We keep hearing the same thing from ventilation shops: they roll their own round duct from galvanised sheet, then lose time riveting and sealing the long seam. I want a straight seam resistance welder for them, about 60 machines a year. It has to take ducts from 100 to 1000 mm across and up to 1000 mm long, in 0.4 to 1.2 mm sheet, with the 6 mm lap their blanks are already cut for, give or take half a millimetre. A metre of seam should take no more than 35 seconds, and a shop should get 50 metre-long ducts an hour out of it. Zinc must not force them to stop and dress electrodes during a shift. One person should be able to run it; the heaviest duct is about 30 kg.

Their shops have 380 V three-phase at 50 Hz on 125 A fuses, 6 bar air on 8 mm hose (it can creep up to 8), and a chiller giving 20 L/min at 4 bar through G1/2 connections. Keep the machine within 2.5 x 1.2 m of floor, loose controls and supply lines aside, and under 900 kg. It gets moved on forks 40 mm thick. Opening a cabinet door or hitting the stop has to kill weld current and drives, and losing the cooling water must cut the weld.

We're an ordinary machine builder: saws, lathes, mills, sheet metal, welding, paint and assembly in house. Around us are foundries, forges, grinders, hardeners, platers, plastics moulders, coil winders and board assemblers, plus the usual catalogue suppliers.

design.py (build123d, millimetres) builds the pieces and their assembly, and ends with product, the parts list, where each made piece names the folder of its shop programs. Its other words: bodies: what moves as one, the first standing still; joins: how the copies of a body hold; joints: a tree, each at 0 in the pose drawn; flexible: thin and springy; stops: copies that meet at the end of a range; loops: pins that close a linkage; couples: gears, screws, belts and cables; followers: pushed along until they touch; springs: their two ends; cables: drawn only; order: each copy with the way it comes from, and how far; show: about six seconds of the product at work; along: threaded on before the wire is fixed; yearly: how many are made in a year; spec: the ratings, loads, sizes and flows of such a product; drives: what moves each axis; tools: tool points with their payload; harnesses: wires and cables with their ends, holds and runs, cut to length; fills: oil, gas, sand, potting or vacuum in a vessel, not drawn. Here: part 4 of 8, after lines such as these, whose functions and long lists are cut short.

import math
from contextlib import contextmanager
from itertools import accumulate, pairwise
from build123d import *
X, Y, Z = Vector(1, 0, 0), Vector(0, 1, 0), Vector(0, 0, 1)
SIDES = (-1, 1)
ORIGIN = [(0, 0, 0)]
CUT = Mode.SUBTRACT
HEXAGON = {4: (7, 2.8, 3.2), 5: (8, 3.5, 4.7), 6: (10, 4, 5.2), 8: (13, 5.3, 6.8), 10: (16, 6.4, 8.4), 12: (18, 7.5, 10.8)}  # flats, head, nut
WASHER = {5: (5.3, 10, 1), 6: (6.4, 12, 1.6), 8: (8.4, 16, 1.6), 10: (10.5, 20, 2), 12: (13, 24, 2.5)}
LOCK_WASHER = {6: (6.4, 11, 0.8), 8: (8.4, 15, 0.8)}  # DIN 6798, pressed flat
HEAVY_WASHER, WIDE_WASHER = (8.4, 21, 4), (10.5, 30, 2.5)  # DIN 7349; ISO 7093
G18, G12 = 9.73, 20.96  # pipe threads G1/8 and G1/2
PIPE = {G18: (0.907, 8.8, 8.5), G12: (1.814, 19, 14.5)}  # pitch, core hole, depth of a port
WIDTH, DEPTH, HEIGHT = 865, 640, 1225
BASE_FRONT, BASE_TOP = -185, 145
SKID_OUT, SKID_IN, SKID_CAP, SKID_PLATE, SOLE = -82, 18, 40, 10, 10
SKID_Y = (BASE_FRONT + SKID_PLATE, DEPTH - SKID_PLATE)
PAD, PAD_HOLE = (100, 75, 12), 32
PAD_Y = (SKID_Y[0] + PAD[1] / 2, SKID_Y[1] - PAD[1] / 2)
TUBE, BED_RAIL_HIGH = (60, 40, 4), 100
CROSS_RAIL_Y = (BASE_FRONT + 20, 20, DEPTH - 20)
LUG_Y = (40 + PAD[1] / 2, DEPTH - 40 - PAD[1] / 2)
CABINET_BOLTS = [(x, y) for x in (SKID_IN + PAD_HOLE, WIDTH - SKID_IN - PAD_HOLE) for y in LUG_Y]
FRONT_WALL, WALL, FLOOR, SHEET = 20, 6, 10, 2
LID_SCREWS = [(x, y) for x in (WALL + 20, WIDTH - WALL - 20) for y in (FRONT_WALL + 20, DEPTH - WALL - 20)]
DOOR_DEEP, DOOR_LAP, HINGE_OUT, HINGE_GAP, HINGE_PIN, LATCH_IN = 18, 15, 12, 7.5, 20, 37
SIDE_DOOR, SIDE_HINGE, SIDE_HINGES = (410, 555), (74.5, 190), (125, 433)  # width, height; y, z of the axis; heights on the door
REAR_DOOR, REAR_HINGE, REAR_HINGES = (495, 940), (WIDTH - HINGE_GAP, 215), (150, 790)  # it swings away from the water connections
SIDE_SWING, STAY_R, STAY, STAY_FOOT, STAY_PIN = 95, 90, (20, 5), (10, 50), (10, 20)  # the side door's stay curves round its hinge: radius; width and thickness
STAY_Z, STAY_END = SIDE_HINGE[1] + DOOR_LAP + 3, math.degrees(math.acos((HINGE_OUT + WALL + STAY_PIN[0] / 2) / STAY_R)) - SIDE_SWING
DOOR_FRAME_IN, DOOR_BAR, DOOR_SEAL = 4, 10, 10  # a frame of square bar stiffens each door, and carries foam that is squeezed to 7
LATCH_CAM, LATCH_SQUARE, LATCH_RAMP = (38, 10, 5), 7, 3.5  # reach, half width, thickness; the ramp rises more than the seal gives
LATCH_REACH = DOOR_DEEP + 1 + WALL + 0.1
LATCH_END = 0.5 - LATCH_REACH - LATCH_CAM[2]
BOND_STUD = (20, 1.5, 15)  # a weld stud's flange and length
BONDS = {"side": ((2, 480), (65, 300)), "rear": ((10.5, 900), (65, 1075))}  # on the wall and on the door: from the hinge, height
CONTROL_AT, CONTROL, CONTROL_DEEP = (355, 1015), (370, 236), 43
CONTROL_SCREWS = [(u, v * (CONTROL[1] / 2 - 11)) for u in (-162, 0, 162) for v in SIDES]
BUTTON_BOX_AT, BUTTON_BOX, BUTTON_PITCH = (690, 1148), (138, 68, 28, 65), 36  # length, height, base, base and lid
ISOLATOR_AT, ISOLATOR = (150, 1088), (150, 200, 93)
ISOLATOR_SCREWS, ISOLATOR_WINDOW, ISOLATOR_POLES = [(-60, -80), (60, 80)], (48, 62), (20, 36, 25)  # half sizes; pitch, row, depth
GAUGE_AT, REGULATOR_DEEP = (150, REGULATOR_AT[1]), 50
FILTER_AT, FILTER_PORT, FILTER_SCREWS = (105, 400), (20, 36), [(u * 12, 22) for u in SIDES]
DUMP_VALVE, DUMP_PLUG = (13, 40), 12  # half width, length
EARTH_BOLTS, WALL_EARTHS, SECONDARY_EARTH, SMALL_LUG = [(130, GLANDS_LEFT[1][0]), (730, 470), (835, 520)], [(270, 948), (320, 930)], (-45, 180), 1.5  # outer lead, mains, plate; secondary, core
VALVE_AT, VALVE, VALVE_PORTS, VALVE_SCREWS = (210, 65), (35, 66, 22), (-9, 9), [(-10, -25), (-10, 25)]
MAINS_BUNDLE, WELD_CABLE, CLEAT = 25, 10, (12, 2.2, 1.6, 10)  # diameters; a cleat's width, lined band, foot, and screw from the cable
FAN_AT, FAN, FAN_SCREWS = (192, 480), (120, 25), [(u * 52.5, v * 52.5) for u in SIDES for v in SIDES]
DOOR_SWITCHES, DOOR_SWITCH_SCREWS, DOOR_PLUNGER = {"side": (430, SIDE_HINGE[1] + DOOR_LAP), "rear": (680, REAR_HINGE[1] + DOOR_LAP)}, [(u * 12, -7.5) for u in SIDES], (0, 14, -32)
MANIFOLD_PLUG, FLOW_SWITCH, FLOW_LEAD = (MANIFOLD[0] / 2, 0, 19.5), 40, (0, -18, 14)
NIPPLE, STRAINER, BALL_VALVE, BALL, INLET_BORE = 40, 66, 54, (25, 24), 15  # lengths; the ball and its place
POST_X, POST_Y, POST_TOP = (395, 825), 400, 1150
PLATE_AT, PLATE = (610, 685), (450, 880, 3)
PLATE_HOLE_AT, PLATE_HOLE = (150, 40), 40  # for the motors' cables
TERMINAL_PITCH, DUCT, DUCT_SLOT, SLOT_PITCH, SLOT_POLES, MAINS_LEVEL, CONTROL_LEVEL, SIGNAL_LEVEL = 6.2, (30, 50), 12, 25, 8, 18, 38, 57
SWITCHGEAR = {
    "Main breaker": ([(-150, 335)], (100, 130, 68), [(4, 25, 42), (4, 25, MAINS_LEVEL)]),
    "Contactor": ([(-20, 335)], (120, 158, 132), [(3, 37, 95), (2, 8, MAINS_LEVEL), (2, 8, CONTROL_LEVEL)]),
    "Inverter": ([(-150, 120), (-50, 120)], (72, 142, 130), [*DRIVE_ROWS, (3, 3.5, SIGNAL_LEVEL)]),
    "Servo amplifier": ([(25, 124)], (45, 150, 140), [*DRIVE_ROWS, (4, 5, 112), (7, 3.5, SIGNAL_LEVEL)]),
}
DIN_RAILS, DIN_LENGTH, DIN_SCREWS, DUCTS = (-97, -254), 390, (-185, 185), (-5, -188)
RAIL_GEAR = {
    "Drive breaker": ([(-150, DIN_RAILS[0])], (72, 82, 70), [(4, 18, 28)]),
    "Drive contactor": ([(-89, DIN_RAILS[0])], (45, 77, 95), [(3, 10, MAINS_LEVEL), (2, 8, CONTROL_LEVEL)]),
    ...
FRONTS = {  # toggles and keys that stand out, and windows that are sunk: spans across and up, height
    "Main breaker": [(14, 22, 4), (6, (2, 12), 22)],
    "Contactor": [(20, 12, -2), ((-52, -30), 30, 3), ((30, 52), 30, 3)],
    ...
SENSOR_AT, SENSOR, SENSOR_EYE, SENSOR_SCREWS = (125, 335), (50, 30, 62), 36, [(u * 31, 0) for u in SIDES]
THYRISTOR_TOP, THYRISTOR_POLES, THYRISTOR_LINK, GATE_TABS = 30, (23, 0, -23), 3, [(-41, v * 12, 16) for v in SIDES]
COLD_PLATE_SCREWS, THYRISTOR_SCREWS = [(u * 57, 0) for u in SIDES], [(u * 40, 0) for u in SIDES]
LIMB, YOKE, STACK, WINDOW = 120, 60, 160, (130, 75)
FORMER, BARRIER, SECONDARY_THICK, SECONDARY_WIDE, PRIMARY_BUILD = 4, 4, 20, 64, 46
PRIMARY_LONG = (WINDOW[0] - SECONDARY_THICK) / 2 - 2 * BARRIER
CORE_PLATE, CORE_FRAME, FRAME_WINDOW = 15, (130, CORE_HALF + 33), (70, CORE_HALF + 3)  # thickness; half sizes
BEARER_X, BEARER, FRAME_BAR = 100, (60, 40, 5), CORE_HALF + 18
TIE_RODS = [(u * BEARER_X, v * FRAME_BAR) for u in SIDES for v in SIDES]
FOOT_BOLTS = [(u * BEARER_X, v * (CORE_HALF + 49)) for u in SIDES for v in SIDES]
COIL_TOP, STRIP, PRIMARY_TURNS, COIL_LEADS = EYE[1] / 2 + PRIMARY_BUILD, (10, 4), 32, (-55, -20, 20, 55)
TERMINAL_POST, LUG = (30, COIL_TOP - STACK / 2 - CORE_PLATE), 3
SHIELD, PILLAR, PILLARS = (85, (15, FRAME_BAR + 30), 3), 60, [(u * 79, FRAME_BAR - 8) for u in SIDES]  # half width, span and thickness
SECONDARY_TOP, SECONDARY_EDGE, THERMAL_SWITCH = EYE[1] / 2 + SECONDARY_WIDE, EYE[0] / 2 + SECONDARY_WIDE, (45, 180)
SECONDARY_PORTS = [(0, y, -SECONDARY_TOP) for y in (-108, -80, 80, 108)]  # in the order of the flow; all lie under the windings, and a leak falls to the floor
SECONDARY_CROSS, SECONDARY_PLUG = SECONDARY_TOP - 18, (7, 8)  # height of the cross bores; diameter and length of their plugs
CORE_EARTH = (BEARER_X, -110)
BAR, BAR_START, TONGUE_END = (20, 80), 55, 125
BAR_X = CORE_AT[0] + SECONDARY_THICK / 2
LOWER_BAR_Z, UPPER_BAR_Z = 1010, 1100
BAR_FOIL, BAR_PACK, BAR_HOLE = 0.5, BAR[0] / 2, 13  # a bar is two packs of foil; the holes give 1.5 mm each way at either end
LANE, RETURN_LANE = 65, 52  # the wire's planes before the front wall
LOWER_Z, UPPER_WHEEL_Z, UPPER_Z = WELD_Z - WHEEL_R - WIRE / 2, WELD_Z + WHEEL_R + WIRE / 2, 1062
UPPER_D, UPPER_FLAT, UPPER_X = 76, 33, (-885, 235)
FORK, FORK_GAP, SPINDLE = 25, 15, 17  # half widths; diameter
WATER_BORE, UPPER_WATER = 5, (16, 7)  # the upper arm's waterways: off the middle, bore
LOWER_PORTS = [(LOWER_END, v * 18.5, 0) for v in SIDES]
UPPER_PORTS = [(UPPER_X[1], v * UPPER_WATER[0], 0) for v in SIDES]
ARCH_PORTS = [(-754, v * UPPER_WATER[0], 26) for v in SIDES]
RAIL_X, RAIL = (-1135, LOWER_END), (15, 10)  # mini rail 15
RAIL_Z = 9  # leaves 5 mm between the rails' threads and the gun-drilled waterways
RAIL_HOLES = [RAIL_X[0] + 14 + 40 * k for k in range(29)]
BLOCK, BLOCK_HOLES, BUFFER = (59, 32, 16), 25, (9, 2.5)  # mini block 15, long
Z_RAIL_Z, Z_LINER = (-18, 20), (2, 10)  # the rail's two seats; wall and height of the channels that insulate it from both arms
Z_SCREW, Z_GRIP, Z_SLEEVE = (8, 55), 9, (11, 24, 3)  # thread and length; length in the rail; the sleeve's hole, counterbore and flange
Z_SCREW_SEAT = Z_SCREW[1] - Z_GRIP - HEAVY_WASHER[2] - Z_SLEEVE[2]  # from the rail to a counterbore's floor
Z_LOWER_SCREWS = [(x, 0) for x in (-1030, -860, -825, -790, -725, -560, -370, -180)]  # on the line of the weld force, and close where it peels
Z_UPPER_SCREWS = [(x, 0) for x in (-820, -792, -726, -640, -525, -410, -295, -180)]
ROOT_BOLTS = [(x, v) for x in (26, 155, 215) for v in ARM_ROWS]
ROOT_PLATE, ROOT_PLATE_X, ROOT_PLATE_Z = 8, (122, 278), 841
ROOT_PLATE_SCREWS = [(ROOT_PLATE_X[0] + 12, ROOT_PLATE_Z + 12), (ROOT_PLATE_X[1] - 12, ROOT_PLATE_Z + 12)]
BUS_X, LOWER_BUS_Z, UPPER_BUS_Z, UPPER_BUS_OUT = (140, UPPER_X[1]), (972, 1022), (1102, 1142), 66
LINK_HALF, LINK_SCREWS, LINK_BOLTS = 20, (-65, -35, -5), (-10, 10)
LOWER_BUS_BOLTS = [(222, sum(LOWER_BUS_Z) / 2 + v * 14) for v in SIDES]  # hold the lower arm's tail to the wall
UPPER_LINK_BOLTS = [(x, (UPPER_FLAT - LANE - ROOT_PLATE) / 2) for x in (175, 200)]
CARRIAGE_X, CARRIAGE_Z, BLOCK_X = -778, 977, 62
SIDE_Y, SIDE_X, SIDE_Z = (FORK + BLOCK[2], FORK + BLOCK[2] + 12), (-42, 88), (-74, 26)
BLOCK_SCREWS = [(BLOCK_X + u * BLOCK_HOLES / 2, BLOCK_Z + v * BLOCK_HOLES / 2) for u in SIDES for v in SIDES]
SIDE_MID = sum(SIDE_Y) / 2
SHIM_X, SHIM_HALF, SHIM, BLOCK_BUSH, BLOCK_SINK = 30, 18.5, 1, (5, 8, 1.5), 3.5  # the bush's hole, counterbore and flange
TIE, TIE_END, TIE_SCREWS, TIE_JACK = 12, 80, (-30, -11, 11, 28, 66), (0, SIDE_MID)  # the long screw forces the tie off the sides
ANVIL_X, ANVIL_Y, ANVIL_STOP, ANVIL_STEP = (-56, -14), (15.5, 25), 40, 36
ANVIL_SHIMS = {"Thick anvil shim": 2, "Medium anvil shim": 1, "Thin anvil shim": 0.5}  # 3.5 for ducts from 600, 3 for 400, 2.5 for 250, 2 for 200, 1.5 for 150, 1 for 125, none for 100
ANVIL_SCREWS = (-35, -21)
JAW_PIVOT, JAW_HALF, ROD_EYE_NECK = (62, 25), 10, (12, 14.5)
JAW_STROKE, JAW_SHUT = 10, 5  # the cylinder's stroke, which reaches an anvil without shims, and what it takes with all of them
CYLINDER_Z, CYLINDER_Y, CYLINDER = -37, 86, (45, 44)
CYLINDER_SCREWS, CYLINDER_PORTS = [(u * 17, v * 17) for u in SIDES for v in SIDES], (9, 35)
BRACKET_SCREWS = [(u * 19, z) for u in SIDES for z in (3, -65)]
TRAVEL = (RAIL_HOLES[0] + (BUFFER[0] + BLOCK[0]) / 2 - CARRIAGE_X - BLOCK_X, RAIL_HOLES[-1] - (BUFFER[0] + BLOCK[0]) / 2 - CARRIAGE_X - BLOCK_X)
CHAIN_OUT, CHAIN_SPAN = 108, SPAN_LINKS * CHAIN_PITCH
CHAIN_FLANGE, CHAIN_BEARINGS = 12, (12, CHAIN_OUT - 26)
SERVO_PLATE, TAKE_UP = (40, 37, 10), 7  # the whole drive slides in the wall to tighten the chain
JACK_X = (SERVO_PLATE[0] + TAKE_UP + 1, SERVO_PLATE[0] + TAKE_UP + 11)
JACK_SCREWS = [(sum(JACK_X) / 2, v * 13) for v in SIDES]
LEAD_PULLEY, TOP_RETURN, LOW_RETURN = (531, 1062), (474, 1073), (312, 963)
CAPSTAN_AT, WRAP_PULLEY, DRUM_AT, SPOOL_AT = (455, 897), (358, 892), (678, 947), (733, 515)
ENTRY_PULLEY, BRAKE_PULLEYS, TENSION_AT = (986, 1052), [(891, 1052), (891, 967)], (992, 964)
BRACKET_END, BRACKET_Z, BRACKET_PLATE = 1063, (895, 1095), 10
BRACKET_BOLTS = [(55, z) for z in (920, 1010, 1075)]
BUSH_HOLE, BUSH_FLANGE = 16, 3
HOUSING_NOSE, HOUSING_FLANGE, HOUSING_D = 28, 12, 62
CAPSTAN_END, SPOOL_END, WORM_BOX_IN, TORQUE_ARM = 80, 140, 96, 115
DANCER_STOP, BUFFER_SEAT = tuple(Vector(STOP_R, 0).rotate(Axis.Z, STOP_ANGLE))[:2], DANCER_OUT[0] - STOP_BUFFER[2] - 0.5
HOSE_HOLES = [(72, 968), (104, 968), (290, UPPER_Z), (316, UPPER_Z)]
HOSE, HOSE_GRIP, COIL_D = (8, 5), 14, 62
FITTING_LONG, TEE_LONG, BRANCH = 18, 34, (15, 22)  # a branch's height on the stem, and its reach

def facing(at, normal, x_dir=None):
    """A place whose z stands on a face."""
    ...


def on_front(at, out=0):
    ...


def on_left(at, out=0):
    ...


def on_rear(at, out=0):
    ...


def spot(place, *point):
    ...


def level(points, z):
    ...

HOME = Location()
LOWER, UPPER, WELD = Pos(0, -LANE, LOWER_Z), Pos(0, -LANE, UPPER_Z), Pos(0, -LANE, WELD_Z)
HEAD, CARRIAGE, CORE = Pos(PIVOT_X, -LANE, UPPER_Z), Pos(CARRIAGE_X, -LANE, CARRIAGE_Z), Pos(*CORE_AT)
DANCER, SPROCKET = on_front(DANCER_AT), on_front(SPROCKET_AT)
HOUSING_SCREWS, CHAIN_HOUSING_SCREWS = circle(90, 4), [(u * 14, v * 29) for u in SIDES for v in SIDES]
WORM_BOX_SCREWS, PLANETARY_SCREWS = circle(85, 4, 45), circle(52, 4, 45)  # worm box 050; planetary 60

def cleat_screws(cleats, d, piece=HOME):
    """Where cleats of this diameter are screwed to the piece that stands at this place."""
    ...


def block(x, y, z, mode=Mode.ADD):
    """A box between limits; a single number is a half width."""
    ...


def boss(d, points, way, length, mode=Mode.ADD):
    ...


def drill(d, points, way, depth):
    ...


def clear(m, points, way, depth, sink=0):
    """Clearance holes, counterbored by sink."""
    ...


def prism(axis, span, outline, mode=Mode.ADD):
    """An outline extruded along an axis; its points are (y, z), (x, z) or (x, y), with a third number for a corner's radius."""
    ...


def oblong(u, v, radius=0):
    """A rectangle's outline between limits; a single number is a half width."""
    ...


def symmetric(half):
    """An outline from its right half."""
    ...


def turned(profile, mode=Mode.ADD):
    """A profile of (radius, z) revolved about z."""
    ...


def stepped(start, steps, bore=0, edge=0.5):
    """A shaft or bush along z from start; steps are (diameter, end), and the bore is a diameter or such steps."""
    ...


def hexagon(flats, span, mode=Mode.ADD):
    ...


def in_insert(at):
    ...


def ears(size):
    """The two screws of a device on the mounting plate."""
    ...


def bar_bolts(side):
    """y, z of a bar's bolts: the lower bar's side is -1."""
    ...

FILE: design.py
def make_panel_device(knob, reach):
    """A 22 mm button or potentiometer; the panel's face is z = 0."""
    with BuildPart() as p:
        turned([(0, -36), (9.5, -36), (9.5, -14), (11, -14), (11, 0), (14.5, 0), (14.5, 10, 2), (9, 10), (9, reach - 10), (knob / 2, reach - 10), (knob / 2, reach, knob / 6), (0, reach)])
    return p.part


def make_panel_meter():
    with BuildPart() as p:
        prism("z", (0, 6), oblong(48, 24, 2))
        block(46, 22.5, (-70, 0))
        block(38, 14, (5, 6), CUT)
    return p.part


def pole_places(poles, pitch):
    return [(k - (poles - 1) / 2) * pitch for k in range(poles)]


def make_isolator():
    """Its terminals lie behind a window in its back, under touch-proof covers that are drawn as one with it."""
    (wide, high, deep), (pitch, row, floor) = ISOLATOR, ISOLATOR_POLES
    with BuildPart() as p:
        prism("z", (0, deep), oblong(wide / 2, high / 2, 5))
        prism("z", (0, floor), oblong(*ISOLATOR_WINDOW, 8), CUT)
        drill(11, [(u, v * row, floor) for u in pole_places(4, pitch) for v in SIDES], Z, 6)
        drill(6, level(ISOLATOR_SCREWS, 0), Z, 12)
        drill(10.1, [(0, 0, deep)], -Z, 20)
    return p.part


def make_isolator_handle():
    with BuildPart() as p:
        stepped(-19.9, [(10, 0.2), (60, 8)])
        prism("z", (8, 30), oblong(7, 32, 5))
    return p.part


def make_air_regulator():
    """Its knob stands out through the wall; z = 0 bears on the wall's inside."""
    with BuildPart() as p:
        prism("z", (-REGULATOR_DEEP, 0), oblong(24, 24, 6))
        stepped(0, [(36, 16), (33, 82)], edge=2)
        for side in SIDES:
            drill(G18, [(0, side * 24, -25)], -side * Y, 8.5)
        drill(G18, [(0, 0, -REGULATOR_DEEP)], Z, 8.5)
    return p.part


def make_air_gauge():
    """Shows what the regulator is set to; under 4 bar its contact stops carriage and weld"""
    with BuildPart() as p:
        stepped(-REGULATOR_DEEP, [(44, 0), (36, 16)], edge=1)
        drill(31, [(0, 0, 16)], -Z, 1.5)
        drill(G18, [(0, 0, -REGULATOR_DEEP)], Z, 8.5)
    return p.part


def make_dump_valve():
    """Shut, it vents all that lies after it, and a padlock goes through its lug and the knob"""
    half, long = DUMP_VALVE
    with BuildPart() as p:
        stepped(-7, [(G18, 0)])
        prism("z", (0, long), oblong(half, half, 3))
        block((0, 28), (half - 3, half), (long / 2 - 7, long / 2 + 7))
        drill(7, [(21, half, long / 2)], -Y, 3)
        drill(HOSE[1], [(0, 0, -7)], Z, long)
        drill(G18, [(0, 0, long)], -Z, 8.5)
        drill(3, [(0, 0, long / 2)], -X, half)
        drill(DUMP_PLUG + 0.05, [(0, half, long / 2)], -Y, 21)
    return p.part


def make_dump_knob():  # with the valve's plug
    half = DUMP_VALVE[0]
    with BuildPart() as p:
        boss(DUMP_PLUG, [(0, -7.9, 0)], Y, 22)
        prism("y", (half + 0.1, half + 6), oblong(7, (-16, 28), 4))
        drill(7, [(0, half, 21)], Y, 6)
        drill(HOSE[1], [(0, 0, -half)], Z, 2 * half)
        drill(3, ORIGIN, X, half)
    return p.part


def make_air_filter():
    """Head, bowl and drain on a wall bracket; z = 0 bears on the wall."""
    half, out = FILTER_PORT
    with BuildPart() as p:
        prism("z", (0, 3), oblong(half, (-14, 30), 3))
        prism("z", (3, out + half), oblong(half, 14, 3))
        boss(38, [(0, -14, out)], -Y, 75)
        boss(14, [(0, -14, out)], -Y, 90)
        for side in SIDES:
            drill(G18, [(side * half, 0, out)], -side * X, 8.5)
        clear(4, level(FILTER_SCREWS, 0), Z, 3)
    return p.part


def make_jaw_valve():
    """Bistable 5/2 valve, so that the jaws hold when the power fails: outlets toward -x, inlet between two silencers toward +x, both coils and their plug toward +y."""
    wide, long, high = VALVE
    with BuildPart() as p:
        block(wide / 2, long / 2, (0, high))
        prism("z", (0.5, high - 0.5), oblong((-14, 42), (long / 2, long / 2 + 32), 3))
        boss(12, [(x, long / 2, high / 2) for x in (-5, 11)], Y, 42)
        boss(12, [(wide / 2, v * 18, high / 2) for v in SIDES], X, 16)
        drill(G18, [(-wide / 2, y, high / 2) for y in VALVE_PORTS], X, 8.5)
        drill(G18, [(wide / 2, 0, high / 2)], -X, 8.5)
        drill(4.3, level(VALVE_SCREWS, 0), Z, high)
    return p.part


def make_tie_mount():
    with BuildPart() as p:
        prism("z", (0, 1.5), oblong(10, 10, 2))
        block(5, 3, (1.5, 5))
        block(2.5, 3, (1.5, 3.5), CUT)
    return p.part


def make_cleat(d):
    """DIN 3016; band and rubber lining are drawn as one"""
    wide, band, foot, reach = CLEAT
    with BuildPart() as p:
        boss(d + 2 * band, [(-wide / 2, 0, d / 2 + band)], X, wide)
        prism("z", (0, foot), symmetric([(wide / 2, -1), (wide / 2, d / 2 + reach + wide / 2, 4)]))
        drill(d, [(-wide / 2, 0, d / 2 + band)], X, wide)
        clear(5, cleat_screws([HOME], d), Z, foot)
    return p.part

def make_pedal_case():
    hood = [(168, 8), (162, 70, 40), (118, 108, 40), (60, 110, 60), (22, 102)]
    with BuildPart() as p:
        prism("z", (0, 9), oblong(44, (0, 200), 8))
        block(38, (8, 100), (5, 9), CUT)
        prism("x", 44, [*hood, (22, 98), (60, 105.5, 56), (92, 104.5), (92, 50), (112, 8)])
        block(39, (90, 118), (9, 100), CUT)
        drill(8.1, [(-44, 108, 38)], X, 88)
        boss(14, [(0, 160, 35)], Y, 20)
    return p.part


def make_treadle():
    with BuildPart() as p:
        prism("z", (34, 43), oblong(38.5, (2, 114), 8))
        boss(8, [(-46, 108, 38)], X, 92)
    return p.part


def make_hinge_pin():
    with BuildPart() as p:
        stepped(-28, [(12, 0), (6, HINGE_PIN)], edge=1.5)
        block(3, (0, HINGE_OUT), (-26, -2))
    return p.part


def make_hinge_socket():
    with BuildPart() as p:
        stepped(0, [(12, 28)], edge=1.5)
        block((-HINGE_GAP, 0), 2.5, (2, 26))
        drill(6.1, [(0, 0, 0)], Z, 22)
    return p.part


def make_latch_case():
    with BuildPart() as p:
        prism("z", (0, 4), oblong(14, 43, 5))
        stepped(-23, [(22, 0)], edge=0)
        drill(10.1, [(0, 0, 4)], -Z, 27)
    return p.part


def make_latch_handle():
    with BuildPart() as p:
        stepped(-LATCH_REACH, [(10, 4.1)], edge=0)
        prism("z", (4.1, 9), oblong(8, (-22, 38), 4))
        boss(12, [(0, -12, 9)], Z, 1.5)  # the lock's barrel and keyway
        block(1, (-16, -8), (6, 10.5), CUT)
        block(LATCH_SQUARE / 2, LATCH_SQUARE / 2, (LATCH_END, -LATCH_REACH))
        drill(5, [(0, 0, LATCH_END)], Z, 10)
    return p.part


def make_gland(thread, cable, high=25):
    """The wall's face is z = 0."""
    r = thread / 2
    with BuildPart() as p:
        turned([(0, -8), (r, -8), (r, 5.5), (r + 2.5, 5.5), (r + 2.5, high - 6), (r - 0.2, high), (0, high)])
        hexagon(thread + 3, (0, 3.5))
        drill(cable, [(0, 0, -8)], Z, high + 8)
    return p.part


def make_grommet():
    r, thick = PLATE_HOLE / 2, PLATE[2]
    with BuildPart() as p:
        turned([(r - 4, -thick - 2), (r + 2, -thick - 2), (r + 2, -thick), (r, -thick), (r, 0), (r + 2, 0), (r + 2, 2), (r - 4, 2)])
    return p.part


def make_fitting(straight=True, branch=False):
    """Push-in fitting for 8 mm tube on a G1/8 stem; a tee and an elbow have a branch toward -y."""
    high, reach = BRANCH
    long = (TEE_LONG if straight else high + 7) if branch else FITTING_LONG
    with BuildPart() as p:
        stepped(-5.5, [(G18, 0), (12.5, long)])
        hexagon(13, (0, 7))
        if branch:
            boss(12, [(0, 0, high)], -Y, reach)
            drill(4.8, [(0, 0, high)], -Y, reach)
            drill(HOSE[0], [(0, -reach, high)], Y, HOSE_GRIP)
        drill(HOSE[1], [(0, 0, -5.5)], Z, long + 2)
        if straight:
            drill(HOSE[0], [(0, 0, long)], -Z, HOSE_GRIP)
    return p.part


def make_pipe_plug():
    with BuildPart() as p:
        stepped(-8, [(G18, 0)])
        hexagon(5, (-4, 0), CUT)
    return p.part


def terminal_rows(rows, high, step_level):
    """Wire entries above and below, and the wells of the first row's screws."""
    for side in SIDES:
        for poles, pitch, z in rows:
            drill(min(0.6 * pitch, 12), [(u, side * high / 2, z) for u in pole_places(poles, pitch)], -side * Y, 3)
        drill(min(0.6 * rows[0][1], 9), [(u, side * (high / 2 - 6), step_level) for u in pole_places(*rows[0][:2])], -Z, 3)


def front_of(piece, deep):
    for u, v, out in FRONTS.get(piece, []):
        block(u, v, (deep, deep + out), Mode.ADD if out > 0 else CUT)


def make_switchgear(piece):
    """A case with terminal steps above and below, and two ears; terminal covers are drawn as one with it."""
    _, size, rows = SWITCHGEAR[piece]
    wide, high, deep = size
    with BuildPart() as p:
        block(wide / 2, high / 2, (0, deep - 14))
        block(wide / 2, high / 2 - 22, (deep - 14, deep))
        block(wide / 2, high / 2 + 12, (0, 4))
        clear(4, level(ears(size), 0), Z, 4)
        terminal_rows(rows, high, deep - 14)
        front_of(piece, deep)
    return p.part


def make_rail_gear(piece):
    """A case whose foot snaps over the rail's lips."""
    _, (wide, high, deep), rows = RAIL_GEAR[piece]
    with BuildPart() as p:
        block(wide / 2, high / 2, (3, deep - 12))
        block(wide / 2, high / 4, (deep - 12, deep))
        prism("x", wide, [(-18, 3), (-17, 6.4), (-17.55, 6.4), (-17.55, 7.5), (17.55, 7.5), (17.55, 6.4), (17, 6.4), (18, 3)], CUT)
        terminal_rows(rows, high, deep - 12)
        front_of(piece, deep)
    return p.part


def make_din_rail():
    half = [(13.5, 0), (13.5, 6.5), (17.5, 6.5), (17.5, 7.5), (12.5, 7.5), (12.5, 1)]
    with BuildPart() as p:
        prism("x", DIN_LENGTH / 2, symmetric(half))
        clear(4, [(u, 0, 0) for u in DIN_SCREWS], Z, 1)
    return p.part


def make_wire_duct():
    wide, deep = DUCT
    with BuildPart() as p:
        block(DIN_LENGTH / 2, wide / 2, (0, deep))
        prism("x", DIN_LENGTH / 2, symmetric([(wide / 2 + 0.6, deep - 2), (wide / 2, deep)]))  # the cover's catches
        block(DIN_LENGTH / 2, wide / 2 - 1.5, (1.5, deep), CUT)
        with Locations((0, 0, deep)):
            with GridLocations(SLOT_PITCH, 0, 15, 1):
                Box(DUCT_SLOT, 2 * wide, 2 * (deep - 10), mode=CUT)
        clear(4, [(u, 0, 0) for u in DIN_SCREWS], Z, 1.5)
    return p.part


def make_duct_cover():
    half, deep = DUCT[0] / 2, DUCT[1]
    with BuildPart() as p:
        prism("x", DIN_LENGTH / 2, symmetric([(half + y, deep + z) for y, z in ((0.7, 0), (0.7, -2.05), (0.1, -2.05), (0.9, -4.5), (1.9, -4.5), (1.9, 1.2))]))
    return p.part


def make_thyristor_module():
    with BuildPart() as p:
        block(47, 17, (0, 6))
        block(34, 17, (6, THYRISTOR_TOP))
        for x, y, z in GATE_TABS:
            block((-47, -34), (y - 5, y + 5), (6, z))
        clear(5, level(THYRISTOR_SCREWS, 0), Z, 6)
        drill(6, [(u, 0, THYRISTOR_TOP) for u in THYRISTOR_POLES], -Z, 12)
    return p.part


def make_current_transformer():
    wide, long, high = SENSOR
    with BuildPart() as p:
        prism("y", long / 2, [(-wide / 2, 0), (wide / 2, 0), (wide / 2, high, 12), (-wide / 2, high, 12)])
        block(wide / 2 + 12, 8, (0, 4))
        drill(20, [(0, -long / 2, SENSOR_EYE)], Y, long)
        clear(4, level(SENSOR_SCREWS, 0), Z, 4)
    return p.part


def make_fan():
    side, thick = FAN
    with BuildPart() as p:
        prism("z", (0, thick), oblong(side / 2, side / 2, 6))
        drill(side - 4, ORIGIN, Z, thick)
        boss(44, ORIGIN, Z, thick - 2)
        block(side / 2 - 1, 2, (0, 3))
        block(2, side / 2 - 1, (0, 3))
        with Locations(*[Rot(Z=360 * k / 7) * Pos(36, 0, 13) * Rot(X=35) for k in range(7)]):
            Box(36, 24, 1.5)
        clear(4, level(FAN_SCREWS, 0), Z, thick)
    return p.part


def make_door_switch():
    """Zero on the sill's inner edge; the shut door holds the plunger in."""
    _, high, back = DOOR_PLUNGER
    with BuildPart() as p:
        prism("z", (-3, 0), oblong(19, (-DOOR_LAP, high + 12), 3))
        prism("z", (back, -3), oblong(14, (2, high + 12), 3))
        boss(8, [(0, high, 0)], Z, WALL + 1 + DOOR_DEEP - SHEET - 0.1)
        clear(4, level(DOOR_SWITCH_SCREWS, 0), -Z, 3)
    return p.part


def make_flow_switch():
    """In line with one branch; the water pushes a magnet past the reed contact at its side."""
    with BuildPart() as p:
        stepped(-7, [(G18, 0)])
        hexagon(19, (0, FLOW_SWITCH))
        block(5, (FLOW_LEAD[1], 0), (8, FLOW_SWITCH - 6))
        drill(WATER_BORE, [(0, 0, -7)], Z, FLOW_SWITCH)
        drill(G18, [(0, 0, FLOW_SWITCH)], -Z, PIPE[G18][2])
    return p.part


def pipe_body(steps, long):
    """G1/2 at both ends: male below z = 0, and a port at the top."""
    stepped(-12, [(G12, 0), *steps])
    hexagon(27, (steps[-1][1], long))


def pipe_bore(long):
    drill(INLET_BORE, [(0, 0, long)], -Z, long + 12)
    drill(G12, [(0, 0, long)], -Z, PIPE[G12][2])


def make_water_nipple():  # holds the strainer so far off the wall that its screen comes out
    with BuildPart() as p:
        pipe_body([(26, NIPPLE - 14)], NIPPLE)
        pipe_bore(NIPPLE)
    return p.part


def make_water_strainer():
    """The screen lies in the branch, under a cap."""
    branch = Vector(0, -1, -1).normalized()
    with BuildPart() as p:
        pipe_body([(26, STRAINER - 14)], STRAINER)
        boss(20, [44 * Z], branch, 30)
        boss(23, [44 * Z + 30 * branch], branch, 7)
        pipe_bore(STRAINER)
    return p.part


def make_water_valve():
    d, z = BALL
    with BuildPart() as p:
        pipe_body([(26, 9), (33, BALL_VALVE - 14)], BALL_VALVE)
        boss(15, [(0, 0, z)], Y, 24)
        pipe_bore(BALL_VALVE)
        with Locations((0, 0, z)):
            Sphere(d / 2 + 0.03, mode=CUT)
        drill(8.05, [(0, 0, z)], Y, 24)
    return p.part


def make_valve_ball():  # with its stem and wing handle
    with BuildPart() as p:
        Sphere(BALL[0] / 2)
        boss(8, ORIGIN, Y, 25)
        boss(16, [(0, 24.2, 0)], Y, 8)
        prism("x", 2.5, oblong((26, 40), 26, 5))
        drill(INLET_BORE, [(0, 0, -BALL[0])], Z, 2 * BALL[0])
    return p.part


def make_foam_seal(size, inset, span):
    """A frame of strip at its free height; inset gives its two edges from the panel's."""
    with BuildPart() as p:
        for edge, mode in zip(inset, (Mode.ADD, CUT)):
            block(size[0] / 2 - edge, size[1] / 2 - edge, span, mode)
    return p.part


def make_door_seal(size):
    seat = DOOR_DEEP - SHEET - DOOR_BAR
    return make_foam_seal(size, (DOOR_FRAME_IN, DOOR_FRAME_IN + DOOR_BAR), (seat - DOOR_SEAL, seat))


def make_weld_stud():
    flange, thick, long = BOND_STUD
    with BuildPart() as p:
        stepped(0, [(flange, thick), (6, long)], edge=0.3)
    return p.part


def make_wall_grommet(bore, hole, wall=FRONT_WALL):
    with BuildPart() as p:
        stepped(-wall, [(hole + 0.4, 0), (hole + 5, 2)], bore)
    return p.part


# ---- Putting it together: each call places copies, gives them their body and adds a step to the order
PLACES, BODIES, JOINS, JOINTS, BENCHES = {}, {"frame": []}, [], [], [[]]
SCREW_STANDARDS = {"Cap screw": "ISO4762", "Button screw": "ISO7380", "Countersunk screw": "ISO10642", "Hexagon bolt": "ISO4017", "Set screw": "ISO4026"}
FLIP = Rot(X=180)


def outward(place):
    return spot(place, 0, 0, 1) - place.position


def named(piece, places, body):
    names = []
    for place in places if isinstance(places, list) else [places]:
        PLACES.setdefault(piece, []).append(place)
        names.append(f"{piece}-{len(PLACES[piece])}")
    BODIES.setdefault(body, []).extend(names)
    return names


def step(names, way, travel, then=(), **more):
    """then: further straight moves on the way out."""
    if then:
        more["path"] = [tuple(way * travel), *map(tuple, then)]
    elif BENCHES[-1] and "in_place" not in more:
        more |= {"from": [round(v, 4) for v in way], "travel": travel}
    BENCHES[-1].append({"put": list(names), **more})


def join(names, others, how):
    JOINS.extend([name, other, how] for name in names for other in others)


def put(piece, places, way=None, travel=60, body="frame", to=(), by="weld", **more):
    """Copies come from the way given, or along their own z, and are joined to the copies in to."""
    names = named(piece, places, body)
    step(names, way or outward(PLACES[piece][-1]), travel, **more)
    join(names, to, by)
    return names


def put_unit(fixed, moving, place, bodies, way=None, travel=60, offset=HOME):
    """The two parts of a bought unit, in one step."""
    names = named(fixed, place, bodies[0]) + named(moving, place * offset, bodies[1])
    step(names, way or outward(place), travel)
    return names


def screws(kind, m, length, place, points, way=Z, body="frame", travel=None, **more):
    """Screws whose heads bear at the points and look along way, both given in that place."""
    return put(f"{kind} M{m}x{length}", [place * facing(point, way) for point in points], travel=travel or length + 2, body=body, **more)


def earth_bolt(m, place, thick, **more):
    """A bolt with a serrated flange, over a ring terminal that is so thick."""
    return put(f"Flange bolt M{m}x12", place * Pos(0, 0, thick), travel=18, **more)


def earth_stud(place, panel, body, **more):
    """A welded stud, with a serrated washer and a nut over a ring terminal."""
    stud = put("Weld stud", place, travel=20, body=body, to=panel, **more)
    for piece, under in (("Lock washer M6", SMALL_LUG), ("Nut M6", SMALL_LUG + LOCK_WASHER[6][2])):
        put(piece, place * Pos(0, 0, BOND_STUD[1] + under), travel=20, body=body, **more)
    return stud


def bearing(number, place, shaft, housing, bodies, way=None, travel=30):
    """shaft and housing: the copies that its rings are pressed on or into; bodies: those of its two rings."""
    inner, outer = put_unit(f"Bearing {number} inner", f"Bearing {number} outer", place, bodies, way, travel)
    join([inner], shaft, "press")
    join([outer], housing, "press")
    return [inner, outer]


@contextmanager
def aside(group, way, travel, **more):
    """What is put inside is built on the bench, and then fitted as one."""
    BENCHES.append([])
    yield
    steps = BENCHES.pop()
    BENCHES[-1].append({"group": group, "steps": steps})
    step([f"@{group}"], way, travel, **more)


def joint(name, kind, at, axis, on="frame", **more):
    JOINTS.append({"name": name, "type": kind, "on": on, "moves": name, "at": tuple(at), "axis": tuple(axis), **more})


def copies(piece, shape):
    return [place * shape for place in PLACES[piece]]


# Base
SKIDS = (HOME, Pos(WIDTH, BASE_FRONT + DEPTH) * Rot(Z=180))
skids = []
for number, skid in enumerate(SKIDS):
    out, front = spot(skid, -1, 0, 0) - skid.position, spot(skid, 0, -1, 0) - skid.position
    if number:
        cross_rails = put("Cross rail", Pos(0, CROSS_RAIL_Y[0], BASE_TOP - TUBE[0] / 2), X, to=skids[0])
        cross_rails += put("Bed rail", [Pos(0, y, BASE_TOP - BED_RAIL_HIGH / 2) for y in CROSS_RAIL_Y[1:]], X, to=skids[0])
    with aside(f"skid {number + 1}", out, 100):
        sole = put("Skid sole", skid)
        web = put("Skid web", skid, to=sole)
        cap = put("Skid cap", skid, to=web)
        put("Pad", [skid * Pos(SKID_OUT, y) for y in PAD_Y], -Z, to=sole)
        for y, way in ((BASE_FRONT, front), (SKID_Y[1], -front)):
            put("Skid gusset", skid * Pos(0, y), way, to=sole + web + cap)
    skids.append(web + cap)
join(cross_rails, skids[1], "weld")
for lug, skid in zip((Pos(SKID_IN, 0), Pos(WIDTH - SKID_IN, 0) * Rot(Z=180)), skids):
    for y, rail in zip(LUG_Y, cross_rails[1:]):
        put("Pad", Pos(0, y, BASE_TOP - PAD[2]) * lug, to=[skid[1], rail])
for skid in SKIDS:
    put("Nut M12", [skid * Pos(SKID_OUT + PAD_HOLE, y, PAD[2] + SOLE) for y in PAD_Y])  # locks the levelling screw
    screws("Hexagon bolt", 12, 45, skid, [(SKID_OUT + PAD_HOLE, y, 45) for y in PAD_Y])

# Cabinet
CAPSTAN, SPOOL = on_front(CAPSTAN_AT), on_front(SPOOL_AT) * Rot(Z=180)
with aside("cabinet", Z, 200):
    floor = put("Floor", Pos(0, 0, BASE_TOP))
    front_wall = put("Front wall", HOME, -Y, to=floor)
    wall_insert = put("Wall insert", HOME, -Y, to=front_wall)
    put("Torque post", [drive * Pos(TORQUE_ARM, 0, -FRONT_WALL) * FLIP for drive in (CAPSTAN, SPOOL)], to=front_wall)
    bearers = []
    for side, name in zip(SIDES, ("left", "right")):
        place = CORE * Pos(side * BEARER_X, 0, -STACK / 2 - CORE_PLATE)
        with aside(f"{name} bearer", Y, 60):
            bearers += put("Bearer", place, to=front_wall)
            put("Weld nut", [place * Pos(0, y, -BEARER[2]) * FLIP for _, y in FOOT_BOLTS[:2]], to=bearers[-1:])
    put("Panel post", [Pos(x, POST_Y) for x in POST_X], to=floor)
    rear_wall = put("Rear wall", Pos(0, DEPTH), Y, to=floor + bearers)
    left_wall = put("Left wall", HOME, -X, to=floor + front_wall + rear_wall)
    right_wall = put("Right wall", Pos(WIDTH, 0), X, to=floor + front_wall + rear_wall)
    for x, y in LID_SCREWS:
        put("Lid lug", Pos(x, y, HEIGHT - SHEET), to=(left_wall if x < WIDTH / 2 else right_wall) + (front_wall if y < DEPTH / 2 else rear_wall))
    with aside("control collar", -X, 60):
        collar = put("Control collar", on_left(CONTROL_AT), to=left_wall)
        put("Clinch nut", [on_left(CONTROL_AT, CONTROL_DEEP - SHEET) * Pos(at) * FLIP for at in CONTROL_SCREWS], to=collar, by="press")
screws("Hexagon bolt", 12, 25, HOME, level(CABINET_BOLTS, BASE_TOP + FLOOR))
for hole in (*HOSE_HOLES, BUTTON_BOX_AT):
    put("Wide grommet", on_front(hole, -FRONT_WALL) * FLIP, travel=100, to=wall_insert if in_insert(hole) else front_wall, by="press", then=[400 * Z])

DOORS, bond_studs = [], {}
for name, on_wall, wall, (wide, high), (start, sill), heights, hand, swing in (
    ("side", on_left, left_wall, SIDE_DOOR, SIDE_HINGE, SIDE_HINGES, 1, SIDE_SWING),
    ("rear", on_rear, rear_wall, REAR_DOOR, REAR_HINGE, REAR_HINGES, -1, 208),
):
    handed = Rot(Z=90 - 90 * hand)
    place = on_wall((start + hand * (HINGE_GAP + wide / 2), sill + high / 2), 1) * handed
    hinges = [on_wall((start, sill + z), HINGE_OUT) * Rot(X=-90) for z in heights]
    put("Hinge pin", hinges, outward(place), to=wall)
    (wall_u, wall_z), (door_u, door_z) = BONDS[name]
    bond_studs[name] = earth_stud(on_wall((start + hand * wall_u, wall_z), -WALL) * FLIP, wall, "frame", then=[spot(place, -60, 0, 0) - place.position, 1000 * Z])
    stay = Pos(on_wall((start, STAY_Z), HINGE_OUT).position)
    hung_open = {"turn": {"at": tuple(stay.position), "axis": tuple(Z), "angle": swing}} if name == "side" else {}
    with aside(f"{name} door", Z, HINGE_PIN + 1, then=[60 * outward(place)], **hung_open):  # welded, sealed, and then hung on its pins
        leaf = put(f"{name.title()} door", place, body=f"{name} door")
        inside, inset = place * Pos(0, 0, DOOR_DEEP - SHEET), DOOR_FRAME_IN + DOOR_BAR / 2
        bars = put(f"{name.title()} door stile", [inside * Pos(side * (wide / 2 - inset), 0) * Rot(Z=90) for side in SIDES], -outward(place), body=f"{name} door", to=leaf)
        bars += put(f"{name.title()} door rail", [inside * Pos(0, side * (high / 2 - inset)) for side in SIDES], -outward(place), body=f"{name} door", to=leaf)
        put("Hinge socket", [hinge * handed for hinge in hinges], outward(place), body=f"{name} door", to=leaf)
        if hung_open:
            arc = put("Door stay", stay, X, body="side door", to=leaf)
            stay_pin = put("Dowel 10x20", stay * Rot(Z=STAY_END) * Pos(STAY_R, 0, STAY[1] - STAY_PIN[1]), body="side door", to=arc, by="press")
        bond_studs[name] += earth_stud(on_wall((start + hand * door_u, door_z), 1 + DOOR_DEEP - SHEET) * FLIP, leaf, f"{name} door")
        put(f"{name.title()} door seal", place, -outward(place), body=f"{name} door", to=bars, by="glue")
    joint(f"{name} door", "hinge", on_wall((start, sill + heights[0]), HINGE_OUT).position, hand * Z, range=[0, swing], after={f"{name} latch": 90}, holds_by="hand", lifts_off=True)
    DOORS.append((name, place * Pos(LATCH_IN - wide / 2, 0, DOOR_DEEP)))
for (name, place), room in zip(DOORS, (30, 80)):
    put_unit("Latch case", "Latch handle", place, (f"{name} door", f"{name} latch"))
    put("Ring nut", place * Pos(0, 0, -SHEET) * FLIP, travel=room, body=f"{name} door")
    cam = place * Pos(0, 0, -LATCH_REACH)
    put("Latch cam", cam, -outward(place), 45, f"{name} latch")
    put("Washer M5", cam * Pos(0, 0, -LATCH_CAM[2]) * FLIP, travel=40, body=f"{name} latch")
    screws("Cap screw", 5, 10, cam, [(0, 0, -LATCH_CAM[2] - WASHER[5][2])], -Z, f"{name} latch")
    joint(f"{name} latch", "hinge", place.position, outward(place), f"{name} door", range=[0, 90], holds_by="hand")  # the seal presses the cam on the wall, and so keeps it shut

with aside("pulley bracket", X, 100):
    foot = put("Bracket foot", Pos(WIDTH, 0, BRACKET_Z[0]))
    put("Pulley bracket", Pos(WIDTH, 0, BRACKET_Z[0]), X, to=foot)
screws("Hexagon bolt", 6, 16, HOME, [(WIDTH + BRACKET_PLATE, y, z) for y, z in BRACKET_BOLTS], X)


# Pulley studs, insulated from their plate
def insulate(place, thick, body="frame", bush="Insulating bush", then=()):
    for piece, behind in ((bush, 0), ("Washer M12", BUSH_FLANGE), ("Nut M12", BUSH_FLANGE + WASHER[12][2])):
        put(piece, place * Pos(0, 0, -thick - behind) * FLIP, travel=140, body=body, then=then)


def set_stud(piece, place, thick, body="frame"):
    put("Insulating bush", place, travel=10, body=body)
    put(piece, place, body=body)
    insulate(place, thick, body)


for piece, at in (("Pulley stud", LEAD_PULLEY), ("Pulley stud", WRAP_PULLEY), ("Return stud", TOP_RETURN), ("Return stud", LOW_RETURN), ("Drum stud", DRUM_AT)):
    set_stud(piece, on_front(at), FRONT_WALL)
for piece, at in (("Pulley stud", ENTRY_PULLEY), *[("Long stud", at) for at in (*BRAKE_PULLEYS, TENSION_AT)]):
    set_stud(piece, on_front(at), BRACKET_PLATE)


# Drives of capstan and spool
def cap_end(place, body):
    """The screw is set with thread locker, like all that turn with a shaft."""
    put("End washer", place, travel=10, body=body)
    screws("Button screw", 8, 16, place, [(0, 0, 3)], body=body)


for name, place in (("capstan", CAPSTAN), ("spool", SPOOL)):
    with aside(f"{name} bearings", Y, 180):
        put("Bearing housing", place)
        shaft = put(f"{name.title()} shaft", place, travel=200, body=name)
        bearing(6005, place * Pos(0, 0, HOUSING_NOSE - 12), shaft, [], (name, "frame"), -Y, 140)
        bearing(6005, place * Pos(0, 0, -FRONT_WALL - HOUSING_FLANGE), shaft, [], (name, "frame"), Y, 140)
        put("Shaft spacer", place, Y, 130, name)
        put("Key 8x7x40", [place * Pos(0, 8.5, z) for z in (54, -WORM_BOX_IN)], spot(place, 0, 1, 0) - place.position, 20, name, shaft, "press")
    screws("Cap screw", 8, 25, place, level(HOUSING_SCREWS, -FRONT_WALL - HOUSING_FLANGE), -Z, travel=150)
    with aside(f"{name} gearmotor", Y, 110):
        put_unit("Worm gearmotor", "Worm gearmotor shaft", place * Pos(0, 0, -WORM_BOX_IN), ("frame", name))
        put("Torque plate", place * Pos(0, 0, 43.5 - WORM_BOX_IN))
        screws("Hexagon bolt", 8, 16, place, level(WORM_BOX_SCREWS, 49.5 - WORM_BOX_IN))
    screws("Hexagon bolt", 10, 20, place, [(TORQUE_ARM, 0, 43.5 - WORM_BOX_IN)], -Z, travel=200)
    cap_end(place * Pos(0, 0, -WORM_BOX_IN - 46) * FLIP, name)

# The dancer's pivot and stop
put("Dancer pivot", DANCER)
cap_end(DANCER * Pos(0, 0, -FRONT_WALL) * FLIP, "frame")
put("Stop buffer", DANCER * Pos(*DANCER_STOP, BUFFER_SEAT), to=put("Dancer stop", DANCER * Pos(DANCER_STOP)), by="press")
screws("Cap screw", 10, 40, DANCER, [(*DANCER_STOP, -FRONT_WALL)], -Z, travel=140)

# Carriage drive
with aside("chain bearings", -Y, 60):
    put("Chain housing", SPROCKET)
    with aside("chain shaft", Y, 160):
        shaft = put("Chain shaft", SPROCKET, body="sprocket")
        bearing(6003, SPROCKET * Pos(0, 0, CHAIN_BEARINGS[0]), shaft, [], ("sprocket", "frame"), travel=120)
        put("Chain spacer", SPROCKET, travel=100, body="sprocket")
    bearing(6003, SPROCKET * Pos(0, 0, CHAIN_BEARINGS[1]), shaft, [], ("sprocket", "frame"), travel=40)
    put("Key 5x5x16", SPROCKET * Pos(0, 5.5, CHAIN_OUT - 5), Z, 30, "sprocket", shaft, "press")
SERVO_SEAT = SPROCKET * Pos(0, 0, -FRONT_WALL)
with aside("carriage servo", Y, 60):
    put_unit("Servo gearmotor", "Servo gearmotor shaft", SERVO_SEAT * Pos(0, 0, -SERVO_PLATE[2]), ("frame", "sprocket"))
    put("Servo plate", SERVO_SEAT)
    screws("Countersunk screw", 5, 16, SERVO_SEAT, level(PLANETARY_SCREWS, 0))
    with aside("chain jack", X, 30):
        put("Jack block", SERVO_SEAT)
        screws("Hexagon bolt", 5, 25, SERVO_SEAT, [(JACK_X[1], 0, -SERVO_PLATE[2] / 2)], X)
screws("Cap screw", 5, 20, SERVO_SEAT, level(JACK_SCREWS, -SERVO_PLATE[2]), -Z)
screws("Cap screw", 6, 40, SPROCKET, level(CHAIN_HOUSING_SCREWS, CHAIN_FLANGE))


# Arms
def bolt_z_rail(points, seat, way):
    for piece, under in (("Screw sleeve", 0), ("Heavy washer", Z_SLEEVE[2]), ("Cap screw M8x55", Z_SLEEVE[2] + HEAVY_WASHER[2])):
        put(piece, [WELD * facing(point, way) * Pos(0, 0, Z_SCREW_SEAT + under) for point in level(points, seat)], travel=80)


ROOT = Pos(0, 0, UPPER_Z)
put("Root insulator", ROOT, -Y)
screws("Button screw", 6, 16, on_front((0, 0)), level(ROOT_PLATE_SCREWS, ROOT_PLATE))
with aside("upper bus", -Y, 150):
    put("Upper link", ROOT)
    put("Upper bus block", ROOT)
    put("Washer M10", [Pos(x, y, UPPER_BUS_Z[1]) for x, y in UPPER_LINK_BOLTS])
    screws("Hexagon bolt", 10, 60, HOME, level(UPPER_LINK_BOLTS, UPPER_BUS_Z[1] + WASHER[10][2]))
put("Arm pad", ROOT, -Y)
with aside("arms", -Y, 200):
    put("Lower arm", LOWER)
    for side in SIDES:
        bed = LOWER * facing((sum(RAIL_X) / 2, side * FORK, RAIL_Z), side * Y)
        _, runner = put_unit("Guide rail", "Rail block", bed, ("frame", "carriage"), offset=Pos(CARRIAGE_X + BLOCK_X - sum(RAIL_X) / 2, 0))
        seats = [(x, side * (FORK + RAIL[1] - 4.5), RAIL_Z) for x in RAIL_HOLES[1:-1]]
        screws("Cap screw", 3, 12, LOWER, seats[14:], side * Y)
        screws("Cap screw", 3, 12, LOWER, seats[:14], side * Y, aside={runner: [400, 0, 0]})
        put("Buffer", [LOWER * facing((x, side * (FORK + RAIL[1]), RAIL_Z), side * Y) for x in RAIL_HOLES[::28]])
        screws("Cap screw", 3, 20, LOWER, [(x, side * (FORK + RAIL[1] + BUFFER[1]), RAIL_Z) for x in RAIL_HOLES[::28]], side * Y)
    lower_fittings = put("Straight fitting", [LOWER * facing(at, X) for at in LOWER_PORTS])
    put("Lower link", LOWER)
    screws("Cap screw", 8, 30, LOWER, [(x, 0, LOWER_BUS_Z[1] - LOWER_Z - 9) for x in LINK_SCREWS])
    put("Lower bus block", ROOT, X)
    screws("Cap screw", 8, 100, HOME, [(BUS_X[1] - 10, y - LANE, sum(LOWER_BUS_Z) / 2) for y in LINK_BOLTS], X)
    put("Lower Z insulator", WELD * Pos(0, 0, Z_RAIL_Z[0]))
    put("Z-rail", WELD)
    bolt_z_rail(Z_LOWER_SCREWS, Z_RAIL_Z[0], -Z)
    put("Upper Z insulator", WELD * Pos(0, 0, Z_RAIL_Z[1]) * FLIP, Z)
    put("Upper arm", UPPER)
    bolt_z_rail(Z_UPPER_SCREWS, Z_RAIL_Z[1], Z)
    upper_fittings = put("Straight fitting", [UPPER * facing(at, X) for at in UPPER_PORTS])
    arm_fittings = put("Straight fitting", [UPPER * Pos(at) for at in ARCH_PORTS])
screws("Cap screw", 12, 130, UPPER, [(x, 13 - UPPER_FLAT, v) for x, v in ROOT_BOLTS], -Y)
for x, v in ROOT_BOLTS:
    insulate(on_front((x, UPPER_Z + v)), FRONT_WALL, bush="Root bush", then=[300 * Z])
for piece, behind in (("Root bush", 0), ("Washer M10", BUSH_FLANGE), ("Cap screw M10x50", BUSH_FLANGE + WASHER[10][2])):
    put(piece, [on_front(at, -FRONT_WALL - behind) * FLIP for at in LOWER_BUS_BOLTS], travel=140, then=[300 * Z])

# Transformer
CORE_TOP, CORE_SOLE = CORE * Pos(0, 0, STACK / 2 + CORE_PLATE), CORE * Pos(0, 0, -STACK / 2 - CORE_PLATE)
TERMINALS = [CORE * Pos(x, FRAME_BAR, COIL_TOP) for x in COIL_LEADS]

with aside("transformer", Y, 78, then=[650 * Z]):
    core = put("Core", CORE)
    former = put("Coil former", CORE, X, 140, to=core, by="glue")
    for side, ends in zip(SIDES, (TERMINALS[:2], TERMINALS[2:])):
        middle = side * (WINDOW[0] + SECONDARY_THICK) / 4
        if side > 0:
            with aside("secondary", X, 140):
                secondary = put("Secondary", CORE, to=former, by="glue")
                for edge in SIDES:
                    put("Secondary plug", CORE * facing((0, edge * SECONDARY_EDGE, SECONDARY_CROSS), edge * Y), to=secondary, by="solder")  # silver-brazed with a torch
        put("Coil barrier", CORE * Pos(middle - (PRIMARY_LONG + BARRIER) / 2, 0), X, 140, to=former, by="glue")
        with aside(f"{'left' if side < 0 else 'right'} coil", X, 140):
            coil = put("Primary coil", CORE * Pos(middle, 0), to=former, by="glue")
            put("Coil lead", ends, to=coil, by="solder")  # silver-brazed with a torch
        put("Coil barrier", CORE * Pos(middle + (PRIMARY_LONG + BARRIER) / 2, 0), X, 140, to=former, by="glue")
    put("Core yoke", CORE * Pos(WINDOW[0] / 2, 0), X, to=core, by="glue")
    put("Core foot", CORE * Pos(0, 0, -STACK / 2), -Z, 100)
    put("Core clamp", CORE * Pos(0, 0, STACK / 2), Y, 40, then=[320 * Z])
    put("Tie rod", [CORE_SOLE * Pos(x, y, 215.5) for x, y in TIE_RODS], travel=220)
    for piece, seat in (("Washer M12", 0), ("Nut M12", WASHER[12][2]), ("Eye nut", WASHER[12][2] + HEXAGON[12][2])):
        put(piece, [CORE_TOP * Pos(x, y, seat) * Rot(Z=90) for x, y in TIE_RODS])
    put("Terminal post", [CORE_TOP * Pos(x, FRAME_BAR) for x in COIL_LEADS], Y)
    screws("Cap screw", 8, 25, CORE_TOP, [(x, FRAME_BAR, -CORE_PLATE) for x in COIL_LEADS], -Z)
    put("Series link", CORE * Pos(0, FRAME_BAR, COIL_TOP + STRIP[1]))
    terminal_seats = [place * Pos(0, 0, STRIP[1] + under) for place, under in zip(TERMINALS, (LUG, STRIP[1], STRIP[1], LUG))]
    primary_bolts = put("Hexagon bolt M8x20", terminal_seats)
    put("Pillar", [CORE_TOP * Pos(at) for at in PILLARS])
    thermal_switch = put("Thermal switch", CORE * facing((-SECONDARY_THICK / 2, *THERMAL_SWITCH), -X))
    secondary_earth = earth_bolt(6, CORE * facing((SECONDARY_THICK / 2, *SECONDARY_EARTH), X), SMALL_LUG)
    core_earth = earth_bolt(6, CORE_TOP * Pos(CORE_EARTH), SMALL_LUG)
    secondary_fittings = put("Straight fitting", [CORE * Pos(at) * FLIP for at in SECONDARY_PORTS])
screws("Hexagon bolt", 10, 35, CORE_SOLE, level(FOOT_BOLTS, CORE_PLATE), travel=40, then=[-25 * X, 600 * Z])
for side, piece, z in ((-1, "Lower busbar", LOWER_BAR_Z), (1, "Upper busbar", UPPER_BAR_Z)):
    bar = Pos(BAR_X, 0, z)
    for pack in (bar, bar * Pos(BAR_PACK, 0)):
        put(piece, pack, Z, 280)
    put("Wide washer", [bar * facing((BAR[0], y, v), X) for y, v in bar_bolts(side)], travel=10)
    screws("Hexagon bolt", 10, 40, bar, [(BAR[0] + WIDE_WASHER[2], y, v) for y, v in bar_bolts(side)], X)

# Carriage
CYLINDERS, air_fittings = {}, {}
for side, name in zip(SIDES, ("front", "rear")):
    out, title = side * Y, name.title()
    cylinder = CYLINDERS[name] = CARRIAGE * facing((0, side * CYLINDER_Y, CYLINDER_Z), out)
    put("Block shim", CARRIAGE * Pos(0, side * (SIDE_Y[0] + SHIM / 2)), out, body="carriage")
    put(f"{title} carriage side", CARRIAGE, out, body="carriage")
    put("Block bush", [CARRIAGE * facing((x, side * (SIDE_Y[1] - BLOCK_SINK - BLOCK_BUSH[2]), z), out) for x, z in BLOCK_SCREWS], body="carriage")
    screws("Cap screw", 3, 12, CARRIAGE, [(x, side * (SIDE_Y[1] - BLOCK_SINK), z) for x, z in BLOCK_SCREWS], out, "carriage")
    with aside(f"{name} jaw bracket", out, 60):
        crank = put(f"{title} jaw", CARRIAGE, body=f"{name} jaw")
        put("Jaw bush", CARRIAGE * facing((-JAW_HALF, side * JAW_PIVOT[0], JAW_PIVOT[1]), X), body=f"{name} jaw", to=crank, by="press")
        bracket = put("Jaw bracket", CARRIAGE * Rot(Z=90 - 90 * side), out, body="carriage")
        put("Dowel 8x50", CARRIAGE * facing((-25, side * JAW_PIVOT[0], JAW_PIVOT[1]), X), body="carriage", to=bracket, by="press")
    screws("Cap screw", 6, 35, CARRIAGE, [(x, side * (CYLINDER_Y - 8), z) for x, z in BRACKET_SCREWS], out, "carriage")
    for shim, z in zip(ANVIL_SHIMS, accumulate(ANVIL_SHIMS.values(), initial=SIDE_Z[1])):
        put(shim, CARRIAGE * Pos(0, side * SIDE_MID, z), -X, body="carriage")
    put(f"{title} anvil", CARRIAGE, -X, body="carriage")
    screws("Cap screw", 5, 25, CARRIAGE, [(x, side * SIDE_MID, ANVIL_STOP) for x in ANVIL_SCREWS], body="carriage")
    with aside(f"{name} cylinder", out, 60):  # the eye is tightened on the rod, flats against flats, with thread locker
        put_unit("Jaw cylinder", "Jaw cylinder rod", cylinder, ("carriage", f"{name} piston"))
        eye = put("Rod eye", CARRIAGE * facing((0, side * JAW_PIVOT[0], CYLINDER_Z), out), -out, body=f"{name} piston")
    screws("Cap screw", 5, 55, cylinder, level(CYLINDER_SCREWS, CYLINDER[1]), body="carriage")
    put("Dowel 6x20", CARRIAGE * facing((-JAW_HALF, side * JAW_PIVOT[0], CYLINDER_Z), X), body=f"{name} piston", to=eye, by="press")
    air_fittings[name] = put("Tee fitting" if side < 0 else "Elbow fitting", [CARRIAGE * facing((CYLINDER[0] / 2, side * (CYLINDER_Y + y), CYLINDER_Z), X) for y in CYLINDER_PORTS], body="carriage")
    joint(f"{name} piston", "slide", cylinder.position, out, "carriage", range=[0, JAW_SHUT])
    joint(f"{name} jaw", "hinge", spot(CARRIAGE, 0, side * JAW_PIVOT[0], JAW_PIVOT[1]), side * X, "carriage")
put("Carriage tie", CARRIAGE * Pos(0, 0, SIDE_Z[0]), -Z, body="carriage")
screws("Cap screw", 6, 25, CARRIAGE, [(x, v * SIDE_MID, SIDE_Z[0] - TIE) for x in TIE_SCREWS for v in SIDES], -Z, "carriage")
screws("Cap screw", 5, 20, CARRIAGE, [(*TIE_JACK, SIDE_Z[0] - 20)], -Z, "carriage")
joint("carriage", "slide", spot(CARRIAGE, BLOCK_X, 0, 0), X, range=list(TRAVEL))
